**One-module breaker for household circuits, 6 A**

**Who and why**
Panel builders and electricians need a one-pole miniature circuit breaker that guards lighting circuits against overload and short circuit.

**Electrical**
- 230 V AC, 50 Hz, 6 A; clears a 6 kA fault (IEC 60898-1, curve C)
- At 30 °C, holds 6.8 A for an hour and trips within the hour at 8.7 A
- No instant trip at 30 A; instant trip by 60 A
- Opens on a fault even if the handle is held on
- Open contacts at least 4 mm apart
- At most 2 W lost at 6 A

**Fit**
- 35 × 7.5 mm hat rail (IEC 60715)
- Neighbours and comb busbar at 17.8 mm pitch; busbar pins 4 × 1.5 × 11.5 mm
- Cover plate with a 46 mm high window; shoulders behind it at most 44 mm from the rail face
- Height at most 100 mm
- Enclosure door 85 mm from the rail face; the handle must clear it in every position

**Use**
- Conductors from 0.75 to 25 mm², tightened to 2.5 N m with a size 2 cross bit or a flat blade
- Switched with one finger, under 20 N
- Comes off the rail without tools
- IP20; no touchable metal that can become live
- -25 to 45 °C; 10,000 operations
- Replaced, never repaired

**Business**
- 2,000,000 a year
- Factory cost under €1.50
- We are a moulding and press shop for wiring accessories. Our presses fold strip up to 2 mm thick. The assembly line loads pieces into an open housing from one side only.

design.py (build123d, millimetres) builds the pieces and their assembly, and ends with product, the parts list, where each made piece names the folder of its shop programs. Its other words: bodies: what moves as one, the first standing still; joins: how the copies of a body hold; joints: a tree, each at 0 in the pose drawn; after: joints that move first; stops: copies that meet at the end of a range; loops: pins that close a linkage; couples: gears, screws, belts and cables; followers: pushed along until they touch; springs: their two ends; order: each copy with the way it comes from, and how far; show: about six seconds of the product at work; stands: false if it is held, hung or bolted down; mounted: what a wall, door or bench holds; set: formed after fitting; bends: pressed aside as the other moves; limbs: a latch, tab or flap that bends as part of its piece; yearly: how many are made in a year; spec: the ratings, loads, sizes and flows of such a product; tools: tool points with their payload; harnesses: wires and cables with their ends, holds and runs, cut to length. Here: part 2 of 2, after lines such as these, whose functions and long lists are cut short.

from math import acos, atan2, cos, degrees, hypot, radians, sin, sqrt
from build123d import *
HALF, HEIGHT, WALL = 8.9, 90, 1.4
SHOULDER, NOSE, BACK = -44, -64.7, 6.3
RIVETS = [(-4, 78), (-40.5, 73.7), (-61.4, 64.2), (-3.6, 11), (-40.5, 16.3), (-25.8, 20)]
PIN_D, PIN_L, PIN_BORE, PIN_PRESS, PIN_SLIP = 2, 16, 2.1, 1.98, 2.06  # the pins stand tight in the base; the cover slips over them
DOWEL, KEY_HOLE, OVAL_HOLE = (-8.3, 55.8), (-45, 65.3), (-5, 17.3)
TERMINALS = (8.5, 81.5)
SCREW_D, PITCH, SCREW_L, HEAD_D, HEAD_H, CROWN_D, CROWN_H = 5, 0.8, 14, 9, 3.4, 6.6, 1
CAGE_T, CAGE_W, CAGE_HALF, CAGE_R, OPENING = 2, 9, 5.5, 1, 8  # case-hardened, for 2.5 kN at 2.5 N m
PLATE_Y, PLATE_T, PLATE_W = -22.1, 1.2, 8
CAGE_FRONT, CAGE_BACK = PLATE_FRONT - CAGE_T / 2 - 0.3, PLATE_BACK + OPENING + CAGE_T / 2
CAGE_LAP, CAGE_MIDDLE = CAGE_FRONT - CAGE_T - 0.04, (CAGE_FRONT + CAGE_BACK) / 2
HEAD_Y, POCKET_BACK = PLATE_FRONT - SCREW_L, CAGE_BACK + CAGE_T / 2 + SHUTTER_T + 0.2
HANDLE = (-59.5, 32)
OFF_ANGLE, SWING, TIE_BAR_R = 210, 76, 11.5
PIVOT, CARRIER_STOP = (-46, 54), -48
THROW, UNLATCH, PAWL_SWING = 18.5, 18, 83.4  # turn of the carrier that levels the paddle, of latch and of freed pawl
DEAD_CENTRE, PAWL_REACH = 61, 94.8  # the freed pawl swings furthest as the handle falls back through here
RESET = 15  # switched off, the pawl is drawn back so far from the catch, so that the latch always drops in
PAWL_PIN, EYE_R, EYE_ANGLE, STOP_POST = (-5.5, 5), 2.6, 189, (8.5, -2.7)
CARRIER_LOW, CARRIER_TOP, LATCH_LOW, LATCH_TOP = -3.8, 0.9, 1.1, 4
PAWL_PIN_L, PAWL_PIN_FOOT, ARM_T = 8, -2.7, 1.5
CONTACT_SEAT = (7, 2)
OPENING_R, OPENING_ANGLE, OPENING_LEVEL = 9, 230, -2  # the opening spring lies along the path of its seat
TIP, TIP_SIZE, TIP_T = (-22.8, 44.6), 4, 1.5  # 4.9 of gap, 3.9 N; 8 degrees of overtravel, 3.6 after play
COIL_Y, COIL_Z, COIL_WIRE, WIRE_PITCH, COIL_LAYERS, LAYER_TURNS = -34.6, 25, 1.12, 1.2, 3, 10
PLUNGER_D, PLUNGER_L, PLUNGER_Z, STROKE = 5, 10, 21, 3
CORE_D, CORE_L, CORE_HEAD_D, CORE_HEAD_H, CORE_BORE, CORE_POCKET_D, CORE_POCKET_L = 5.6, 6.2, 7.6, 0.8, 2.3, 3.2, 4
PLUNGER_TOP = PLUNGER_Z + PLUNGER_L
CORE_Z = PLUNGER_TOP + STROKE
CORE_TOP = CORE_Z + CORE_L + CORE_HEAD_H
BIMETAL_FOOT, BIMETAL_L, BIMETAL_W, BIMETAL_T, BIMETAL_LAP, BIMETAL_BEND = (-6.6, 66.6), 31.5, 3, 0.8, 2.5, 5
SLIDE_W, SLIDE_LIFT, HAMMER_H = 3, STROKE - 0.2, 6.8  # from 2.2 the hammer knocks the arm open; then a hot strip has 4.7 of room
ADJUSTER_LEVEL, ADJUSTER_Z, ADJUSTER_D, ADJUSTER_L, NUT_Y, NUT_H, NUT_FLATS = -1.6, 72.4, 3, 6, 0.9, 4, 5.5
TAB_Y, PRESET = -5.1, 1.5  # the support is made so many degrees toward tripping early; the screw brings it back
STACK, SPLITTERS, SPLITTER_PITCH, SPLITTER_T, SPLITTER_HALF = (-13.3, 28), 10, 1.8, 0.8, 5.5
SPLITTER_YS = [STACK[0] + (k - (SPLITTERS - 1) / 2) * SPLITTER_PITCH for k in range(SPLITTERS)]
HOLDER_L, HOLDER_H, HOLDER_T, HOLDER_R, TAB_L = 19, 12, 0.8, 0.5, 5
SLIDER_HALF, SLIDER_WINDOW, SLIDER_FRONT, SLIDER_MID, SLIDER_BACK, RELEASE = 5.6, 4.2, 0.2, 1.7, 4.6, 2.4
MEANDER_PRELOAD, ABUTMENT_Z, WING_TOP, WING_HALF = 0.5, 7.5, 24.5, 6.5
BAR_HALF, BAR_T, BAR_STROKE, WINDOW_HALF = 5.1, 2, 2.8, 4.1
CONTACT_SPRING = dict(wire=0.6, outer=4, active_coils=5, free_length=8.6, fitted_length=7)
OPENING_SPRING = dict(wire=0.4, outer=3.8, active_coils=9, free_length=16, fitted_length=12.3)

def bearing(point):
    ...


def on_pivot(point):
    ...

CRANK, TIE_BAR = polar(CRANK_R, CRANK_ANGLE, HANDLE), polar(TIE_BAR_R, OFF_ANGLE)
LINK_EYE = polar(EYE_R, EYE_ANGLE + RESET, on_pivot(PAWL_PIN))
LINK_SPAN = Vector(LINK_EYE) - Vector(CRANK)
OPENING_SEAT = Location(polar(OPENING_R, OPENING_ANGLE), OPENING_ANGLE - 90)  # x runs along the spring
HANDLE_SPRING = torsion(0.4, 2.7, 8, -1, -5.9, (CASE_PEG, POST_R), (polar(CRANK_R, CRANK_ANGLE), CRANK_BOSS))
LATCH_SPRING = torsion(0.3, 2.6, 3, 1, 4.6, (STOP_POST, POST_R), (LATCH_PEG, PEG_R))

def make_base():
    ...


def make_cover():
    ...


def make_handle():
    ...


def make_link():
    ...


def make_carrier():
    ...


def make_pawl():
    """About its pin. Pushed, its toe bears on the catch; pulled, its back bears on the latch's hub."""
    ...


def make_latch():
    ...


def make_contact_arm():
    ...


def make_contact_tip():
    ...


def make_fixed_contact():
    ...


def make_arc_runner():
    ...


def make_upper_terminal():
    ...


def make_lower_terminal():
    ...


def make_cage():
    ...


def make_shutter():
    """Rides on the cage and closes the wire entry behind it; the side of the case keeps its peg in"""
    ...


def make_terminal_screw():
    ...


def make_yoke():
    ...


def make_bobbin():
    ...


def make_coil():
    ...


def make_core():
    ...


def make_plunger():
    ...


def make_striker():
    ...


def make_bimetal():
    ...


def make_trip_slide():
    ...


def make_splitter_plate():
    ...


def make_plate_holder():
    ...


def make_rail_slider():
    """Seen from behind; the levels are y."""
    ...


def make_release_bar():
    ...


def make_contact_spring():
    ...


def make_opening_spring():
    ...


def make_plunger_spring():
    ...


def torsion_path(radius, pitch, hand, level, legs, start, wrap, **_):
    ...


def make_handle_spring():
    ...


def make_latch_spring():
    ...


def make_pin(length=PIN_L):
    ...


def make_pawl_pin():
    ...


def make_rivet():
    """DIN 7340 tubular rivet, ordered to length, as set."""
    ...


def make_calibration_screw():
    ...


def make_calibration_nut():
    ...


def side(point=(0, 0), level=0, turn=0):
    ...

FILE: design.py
if __name__ == "__main__":
    rivet, pin, cage, screw = make_rivet(), make_pin(), make_cage(), make_terminal_screw()
    splitter, holder, shutter = make_splitter_plate(), make_plate_holder(), make_shutter()
    forward, rearward = Rot(90, 0, 0), Rot(-90, 0, 0)
    clamps = [Pos(0, 0, z) * Rot(0, turn, 0) for z, turn in zip(TERMINALS, (180, 0))]
    assembly = Compound(children=[
        side() * make_base(),  # Base-1
        side() * make_cover(),  # Cover-1
        *[side(place) * rivet for place in RIVETS],  # Rivet
        *[side(place, -PIN_L / 2) * pin for place in (HANDLE, PIVOT, DOWEL)],  # Pin
        side(HANDLE) * make_handle(),  # Handle-1
        side(HANDLE) * make_handle_spring(),  # Handle spring-1
        side(CRANK, turn=bearing(tuple(LINK_SPAN))) * make_link(),  # Link-1
        side(PIVOT) * make_carrier(),  # Carrier-1
        side(on_pivot(PAWL_PIN), PAWL_PIN_FOOT) * make_pawl_pin(),  # Pawl pin-1
        side(on_pivot(PAWL_PIN), turn=RESET) * make_pawl(),  # Pawl-1
        side(PIVOT) * make_latch(),  # Latch-1
        side(PIVOT) * make_latch_spring(),  # Latch spring-1
        side(PIVOT) * make_contact_arm(),  # Contact arm-1
        Pos(0, *on_pivot(CONTACT_SEAT)) * make_contact_spring(),  # Contact spring-1
        side(PIVOT, OPENING_LEVEL) * OPENING_SEAT * Rot(0, 90, 0) * make_opening_spring(),  # Opening spring-1
        side() * make_fixed_contact(),  # Fixed contact-1
        Pos(0, *TIP) * make_contact_tip(),  # Contact tip-1
        side() * make_yoke(),  # Yoke-1
        Pos(0, COIL_Y, COIL_Z) * make_bobbin(),  # Bobbin-1
        Pos(0, COIL_Y, COIL_Z) * make_coil(),  # Coil-1
        Pos(0, COIL_Y, CORE_Z) * make_core(),  # Core-1
        Pos(0, COIL_Y, PLUNGER_Z) * make_plunger(),  # Plunger-1
        Pos(0, COIL_Y, PLUNGER_TOP) * make_striker(),  # Striker-1
        Pos(0, COIL_Y, PLUNGER_TOP) * make_plunger_spring(),  # Plunger spring-1
        Pos(0, *BIMETAL_FOOT) * make_bimetal(),  # Bimetal-1
        side((COIL_Y, CORE_TOP)) * make_trip_slide(),  # Trip slide-1
        Pos(ADJUSTER_LEVEL, TAB_Y + PLATE_T / 2 + ADJUSTER_L, ADJUSTER_Z) * rearward * make_calibration_screw(),  # Calibration screw-1
        Pos(ADJUSTER_LEVEL, NUT_Y, ADJUSTER_Z) * forward * make_calibration_nut(),  # Calibration nut-1
        side() * make_arc_runner(),  # Arc runner-1
        *[Pos(0, y, STACK[1]) * forward * splitter for y in SPLITTER_YS],  # Splitter plate
        *[side(STACK, s * (SPLITTER_HALF + HOLDER_T / 2)) * holder for s in (-1, 1)],  # Plate holder
        side() * make_lower_terminal(),  # Lower terminal-1
        side() * make_upper_terminal(),  # Upper terminal-1
        *[place * cage for place in clamps],  # Cage
        *[place * side() * shutter for place in clamps],  # Shutter
        *[Pos(0, HEAD_Y, z) * forward * Rot(0, 0, 65) * screw for z in TERMINALS],  # Terminal screw
        Location(Plane((0, 0, 0), x_dir=(-1, 0, 0), z_dir=(0, 1, 0))) * make_rail_slider(),  # Rail slider-1
        Location() * make_release_bar(),  # Release bar-1
    ])

GREY, BLUE, NATURAL = "#dcdddf plastic", "#566776 plastic", "#ece6d2 plastic"
POLYAMIDE, PBT = "PA6-GF30 V0", "PBT-GF30 V0"
MADE = {
    "Base": (POLYAMIDE, GREY), "Cover": (POLYAMIDE, GREY), "Handle": (PBT, BLUE),
    "Carrier": (PBT, NATURAL), "Pawl": (POLYAMIDE, "black plastic"), "Latch": (PBT, NATURAL),
    "Bobbin": (PBT, NATURAL), "Striker": (PBT, NATURAL), "Trip slide": (PBT, "black plastic"),
    "Plate holder": ("vulcanised fibre", "#b5423a plastic"), "Shutter": (POLYAMIDE, GREY),
    "Rail slider": ("acetal (POM)", BLUE), "Release bar": (PBT, BLUE),
    "Contact arm": ("copper ETP", "silver"), "Fixed contact": ("copper ETP", "copper"),
    "Contact tip": ("silver contact AgSnO2", "silver"),
    "Coil": ("copper winding", "copper"),
    "Upper terminal": ("brass C260", "silver"), "Lower terminal": ("copper ETP", "silver"),
    "Bimetal": ("bimetal strip steel", "steel"), "Arc runner": ("copper ETP", "copper"),
    "Splitter plate": ("steel DC01", "nickel"), "Yoke": ("steel DC01", "zinc steel"), "Cage": ("steel DC01", "zinc steel"),
    "Terminal screw": ("bolt steel 23MnB4", "zinc steel"),
    "Core": ("cold-heading steel C10C", "zinc steel"), "Plunger": ("cold-heading steel C10C", "zinc steel"),
    "Link": ("stainless spring steel 301", "stainless steel"),
    **{f"{name} spring": ("spring steel", "steel") for name in ("Handle", "Latch", "Contact", "Opening", "Plunger")},
}
pieces = {name: {"folder": name.lower().replace(" ", "_"), "material": material, "finish": finish}
          for name, (material, finish) in MADE.items()}
pieces["Terminal screw"]["threads"] = [{"male": True, "d": SCREW_D, "pitch": PITCH, "from": [0, 0, -SCREW_L], "to": [0, 0, -1.5]}]
pieces["Cage"]["threads"] = [{"male": False, "d": SCREW_D, "pitch": PITCH,
                              "from": [0, CAGE_FRONT - 1.5 * CAGE_T, 0], "to": [0, CAGE_FRONT + CAGE_T / 2, 0]}]
for name in ("Handle spring", "Latch spring", "Rail slider"):  # of the slider, only the meander bends
    pieces[name]["flexible"] = True
pieces["Splitter plate"]["set"] = True

X, Y, Z = [1, 0, 0], [0, 1, 0], [0, 0, 1]
ON = {"handle": SWING, "pawl": -RESET}
PLATES = [f"Splitter plate-{k + 1}" for k in range(SPLITTERS)]
PINS = ["Pin-1", "Pin-2", "Pin-3"]
RIVET_COPIES = [f"Rivet-{k + 1}" for k in range(len(RIVETS))]
ENDS = [("lower", 1, TERMINALS[0]), ("upper", 2, TERMINALS[1])]


def hinge(name, on, point, **more):
    return {"name": name, "type": "hinge", "on": on, "moves": name, "at": [0, *point], "axis": X, **more}


def slide(name, point, axis, travel, **more):
    return {"name": name, "type": "slide", "on": "case", "moves": name, "at": [0, *point], "axis": axis, "range": [0, travel], **more}


def put(*copies, way=X, travel=25, **more):
    return {"put": list(copies), "from": way, "travel": travel, **more}


def trip(release, travel, seconds):
    """Switched on, tripped by a release, and reset by the handle spring."""
    return [{"move": ON, "seconds": 0.9}, {"move": {release: travel}, "seconds": seconds},
            {"move": {"pawl": -PAWL_SWING}, "seconds": 0.3}, {"move": {"handle": 0, "pawl": 0, release: 0}, "seconds": 0.5}]


def leg_tip(centre, sizes, end):
    return list((side(centre) * Pos(torsion_path(**sizes) @ end)).position)


def along_opening_spring(length):
    return list((side(PIVOT, OPENING_LEVEL) * OPENING_SEAT * Pos(length, 0)).position)


product = {
    "name": "One-pole miniature circuit breaker C6",
    "yearly": 2000000,
    "pieces": {
        **pieces,
        "Rivet": {"bought": "tubular rivet 2.5 x 0.3 x 17, DIN 7340, steel, grips 15.2", "material": "zinc steel",
                  "finish": "zinc steel", "grams": 0.3, "set": True},
        "Pin": {"bought": "ISO2338 2x16"}, "Pawl pin": {"bought": "ISO2338 2x8"},
        "Calibration screw": {"bought": "ISO4026 M3x6"}, "Calibration nut": {"bought": "ISO10511 M3"},
    },
    "bodies": {
        "case": ["Base-1"], "handle": ["Handle-1"], "link": ["Link-1"], "carrier": ["Carrier-1", "Pawl pin-1"],
        "pawl": ["Pawl-1"], "latch": ["Latch-1"], "contact": ["Contact arm-1"], "plunger": ["Plunger-1", "Striker-1"],
        "trip slide": ["Trip slide-1"], "slider": ["Rail slider-1"], "release": ["Release bar-1"],
        **{f"{end} screw": [f"Terminal screw-{k}"] for end, k, z in ENDS},
        **{f"{end} cage": [f"Cage-{k}", f"Shutter-{k}"] for end, k, z in ENDS},
    },
    "joins": [
        ["Carrier-1", "Pawl pin-1", "overmould"], ["Core-1", "Bobbin-1", "press"],
        *[[pin, "Base-1", "press"] for pin in PINS], *[[f"Shutter-{k}", f"Cage-{k}", "press"] for end, k, z in ENDS],
        ["Coil-1", "Fixed contact-1", "weld"],  # a resistance weld
        # Silver brazes, heated between electrodes so that the strips keep their temper
        ["Bimetal-1", "Arc runner-1", "solder"], ["Bimetal-1", "Upper terminal-1", "solder"],
        ["Contact tip-1", "Fixed contact-1", "solder"], ["Coil-1", "Lower terminal-1", "solder"],
        *[[plate, f"Plate holder-{k}", "stake"] for plate in PLATES for k in (1, 2)],
        *[[rivet, half, "stake"] for rivet in RIVET_COPIES for half in ("Base-1", "Cover-1")],
    ],
    "joints": [
        hinge("handle", "case", HANDLE, axis=[-1, 0, 0], range=[0, SWING]),
        hinge("link", "handle", CRANK),
        hinge("carrier", "case", PIVOT),
        hinge("pawl", "carrier", on_pivot(PAWL_PIN), range=[-PAWL_REACH, 0], after={"handle": DEAD_CENTRE, "plunger": 2.2}),
        hinge("latch", "carrier", PIVOT, range=[0, UNLATCH]),
        hinge("contact", "carrier", PIVOT, range=[0, 16]),  # 8 when latched, 11 at dead centre and under the hammer; the rest is spare
        slide("plunger", (COIL_Y, PLUNGER_Z), Z, STROKE, after=ON),
        slide("trip slide", (COIL_Y, CORE_TOP), Z, SLIDE_LIFT),
        slide("release", (SHOULDER, 1), Y, BAR_STROKE),
        slide("slider", (SLIDER_MID, WING_TOP), [0, 0, -1], RELEASE),
        *[hinge(f"{end} screw", "case", (HEAD_Y, z), axis=Y, range=[0, 360 * OPENING / PITCH]) for end, k, z in ENDS],
        *[slide(f"{end} cage", (CAGE_FRONT, z), [0, -1, 0], OPENING) for end, k, z in ENDS],
    ],
    "loops": [{"between": ["link", "pawl"], "at": [LATCH_TOP, *LINK_EYE], "axis": X}],
    "couples": [{"follows": f"{end} cage", "drive": f"{end} screw", "ratio": PITCH / 360, "between": [f"Cage-{k}", f"Terminal screw-{k}"]}
                for end, k, z in ENDS],
    # Heat curls the bimetal along its length, without stress
    "limbs": [{"name": "bimetal", "of": "Bimetal-1", "box": [[-3, -BIMETAL_L - 1, -1], [3, -BIMETAL_LAP, 2]],
               "at": Vector(0, *BIMETAL_FOOT) + (0, -BIMETAL_LAP, BIMETAL_T / 2), "axis": [-1, 0, 0], "range": [0, BIMETAL_BEND]}],
    "followers": [
        {"joint": "trip slide", "between": ["Trip slide-1", "bimetal", "Striker-1"], "toward": -1},
        {"joint": "contact", "between": ["Contact arm-1", "Contact tip-1", "Trip slide-1"], "toward": -1},
        {"joint": "latch", "between": ["Latch-1", "Trip slide-1", "Pawl-1"], "toward": -1},
        {"joint": "slider", "between": ["Rail slider-1", "Release bar-1"], "toward": -1},
    ],
    "bends": [["Rail slider-1", "Base-1"], ["Rail slider-1", "Cover-1"]],  # the meander is squeezed endwise, 0.9 to 5.4 N
    "stops": [
        {"joint": "handle", "at": 0, "between": ["Handle-1", "Base-1"]},
        {"joint": "handle", "at": SWING, "between": ["Handle-1", "Base-1"]},
        {"joint": "plunger", "at": 0, "between": ["Plunger-1", "Bobbin-1"]},
        {"joint": "plunger", "at": STROKE, "between": ["Plunger-1", "Core-1"]},
        {"joint": "release", "at": 0, "between": ["Release bar-1", "Base-1"]},
        {"joint": "release", "at": BAR_STROKE, "between": ["Release bar-1", "Base-1"]},
    ],
    "springs": [
        {"copy": "Handle spring-1", "from": ["case", leg_tip(HANDLE, HANDLE_SPRING, 0)], "to": ["handle", leg_tip(HANDLE, HANDLE_SPRING, 1)]},
        {"copy": "Latch spring-1", "from": ["carrier", leg_tip(PIVOT, LATCH_SPRING, 0)], "to": ["latch", leg_tip(PIVOT, LATCH_SPRING, 1)]},
        {"copy": "Contact spring-1", "from": ["contact", [0, *on_pivot(CONTACT_SEAT)]],
         "to": ["carrier", Vector(0, *on_pivot(CONTACT_SEAT)) + (0, 0, CONTACT_SPRING["fitted_length"])]},
        {"copy": "Opening spring-1", "from": ["carrier", along_opening_spring(0)], "to": ["case", along_opening_spring(OPENING_SPRING["fitted_length"])]},
        {"copy": "Plunger spring-1", "from": ["plunger", [0, COIL_Y, PLUNGER_TOP]], "to": ["case", [0, COIL_Y, CORE_Z + CORE_POCKET_L]]},
    ],
    "harnesses": [{
        "name": "Braid", "after": "Contact arm-1",  # welded in a jig to arm and bimetal, which go into the base together
        "ends": {"strip": {"on": "bimetal", "by": "weld", "at": [0, -35.6, BIMETAL_FOOT[1] - 0.8], "out": [0, 1, -0.15]},
                 "arm": {"on": "Contact arm-1", "by": "weld", "at": [ARM_T / 2 + 0.8, -34, PIVOT[1]], "out": [0.15, 1, 0.1]}},
        "runs": [["strip", 26, [1, -25, 60], "arm"]],
        "wires": [["L", "strip.1", "arm.1", "0.75 mm2 PTFE flex brown", 6]],
    }],
    "order": [
        *[{"group": f"{end} clamp", "steps": [{"put": [f"Cage-{k}"]}, put(f"Shutter-{k}", way=[way, 0, 0])]}
          for (end, k, z), way in zip(ENDS, (1, -1))],
        {"group": "armature", "steps": [{"put": ["Plunger-1"]}, put("Striker-1", way=Z)]},
        {"group": "fixed contact", "steps": [{"put": ["Fixed contact-1"]}, put("Contact tip-1", way=Z)]},
        {"group": "magnetic release", "steps": [
            {"put": ["Coil-1"]}, put("@fixed contact", way=Y), put("Lower terminal-1", way=[0, 0, -1]),
            put("Yoke-1", way=[0, -1, 0]), put("Bobbin-1", way=[0, 0, -1], travel=40),
            put("@armature", way=Z), put("Plunger spring-1", way=Z), put("Core-1", way=Z),
            put("@lower clamp", way=[0, 0, -1]), put("Terminal screw-1", way=[0, -1, 0])]},
        {"group": "thermal release", "steps": [
            {"put": ["Bimetal-1"]}, put("Arc runner-1"), put("Upper terminal-1", way=Z),
            put("@upper clamp", way=Z), put("Terminal screw-2", way=[0, -1, 0])]},
        {"group": "arc chute", "steps": [{"put": ["Plate holder-1"]}, put(*PLATES), put("Plate holder-2")]},
        {"group": "adjuster", "steps": [{"put": ["Calibration nut-1"]}, put("Calibration screw-1", way=Y)]},
        {"group": "rail catch", "steps": [{"put": ["Rail slider-1"]}, put("Release bar-1", way=[0, -1, 0])]},
        {"group": "rocker", "steps": [{"put": ["Pawl pin-1"]}, put("Carrier-1", way=[-1, 0, 0])]},  # in the mould
        {"put": ["Base-1"]}, put(*PINS), put("Trip slide-1"), put("@magnetic release"), put("@rocker"),
        put("@thermal release", "Contact arm-1"), put("@adjuster"), put("@arc chute"), put("Contact spring-1"), put("Opening spring-1"),
        put("Latch-1"), put("Pawl-1"), put("Latch spring-1"), put("Handle spring-1"), put("Handle-1"), put("Link-1"),
        put("@rail catch"), put("Cover-1"), put(*RIVET_COPIES),
    ],
    "show": [
        *trip("plunger", STROKE, 0.4), *trip("bimetal", BIMETAL_BEND, 0.8),
        {"move": {"release": BAR_STROKE, "upper screw": 360, "lower screw": 360}, "seconds": 0.8},
        {"move": {"release": 0, "upper screw": 0, "lower screw": 0}, "seconds": 0.8},
    ],
    "stands": False, "mounted": ["Base-1"],  # the rail holds both halves and the slider
    "spec": {"volts": 230, "amps": 6, "hz": 50, "ka": 6, "bil_kv": 4, "watts_lost": 1.4, "ip": 20,
             "loads": [{"joint": "handle", "newtons": 30}, *[{"joint": f"{end} screw", "newton_metres": 2.5} for end, k, z in ENDS]],
             "size": [2 * HALF, None, HEIGHT],
             "mates": [["Rail slider-1", "DIN foot", [0, 0, HEIGHT / 2], [0, -1, 0]],
                       ["Cage-1", "comb terminal", [0, CAGE_MIDDLE, 0], [0, 0, -1]], ["Cage-2", "comb terminal", [0, CAGE_MIDDLE, HEIGHT], Z]],
             "swap": {"pull": [0, -1, 0], "grip": "Base-1", "release": "release", "live": False, "tools": False}},  # a fingertip in its window pushes the bar
}
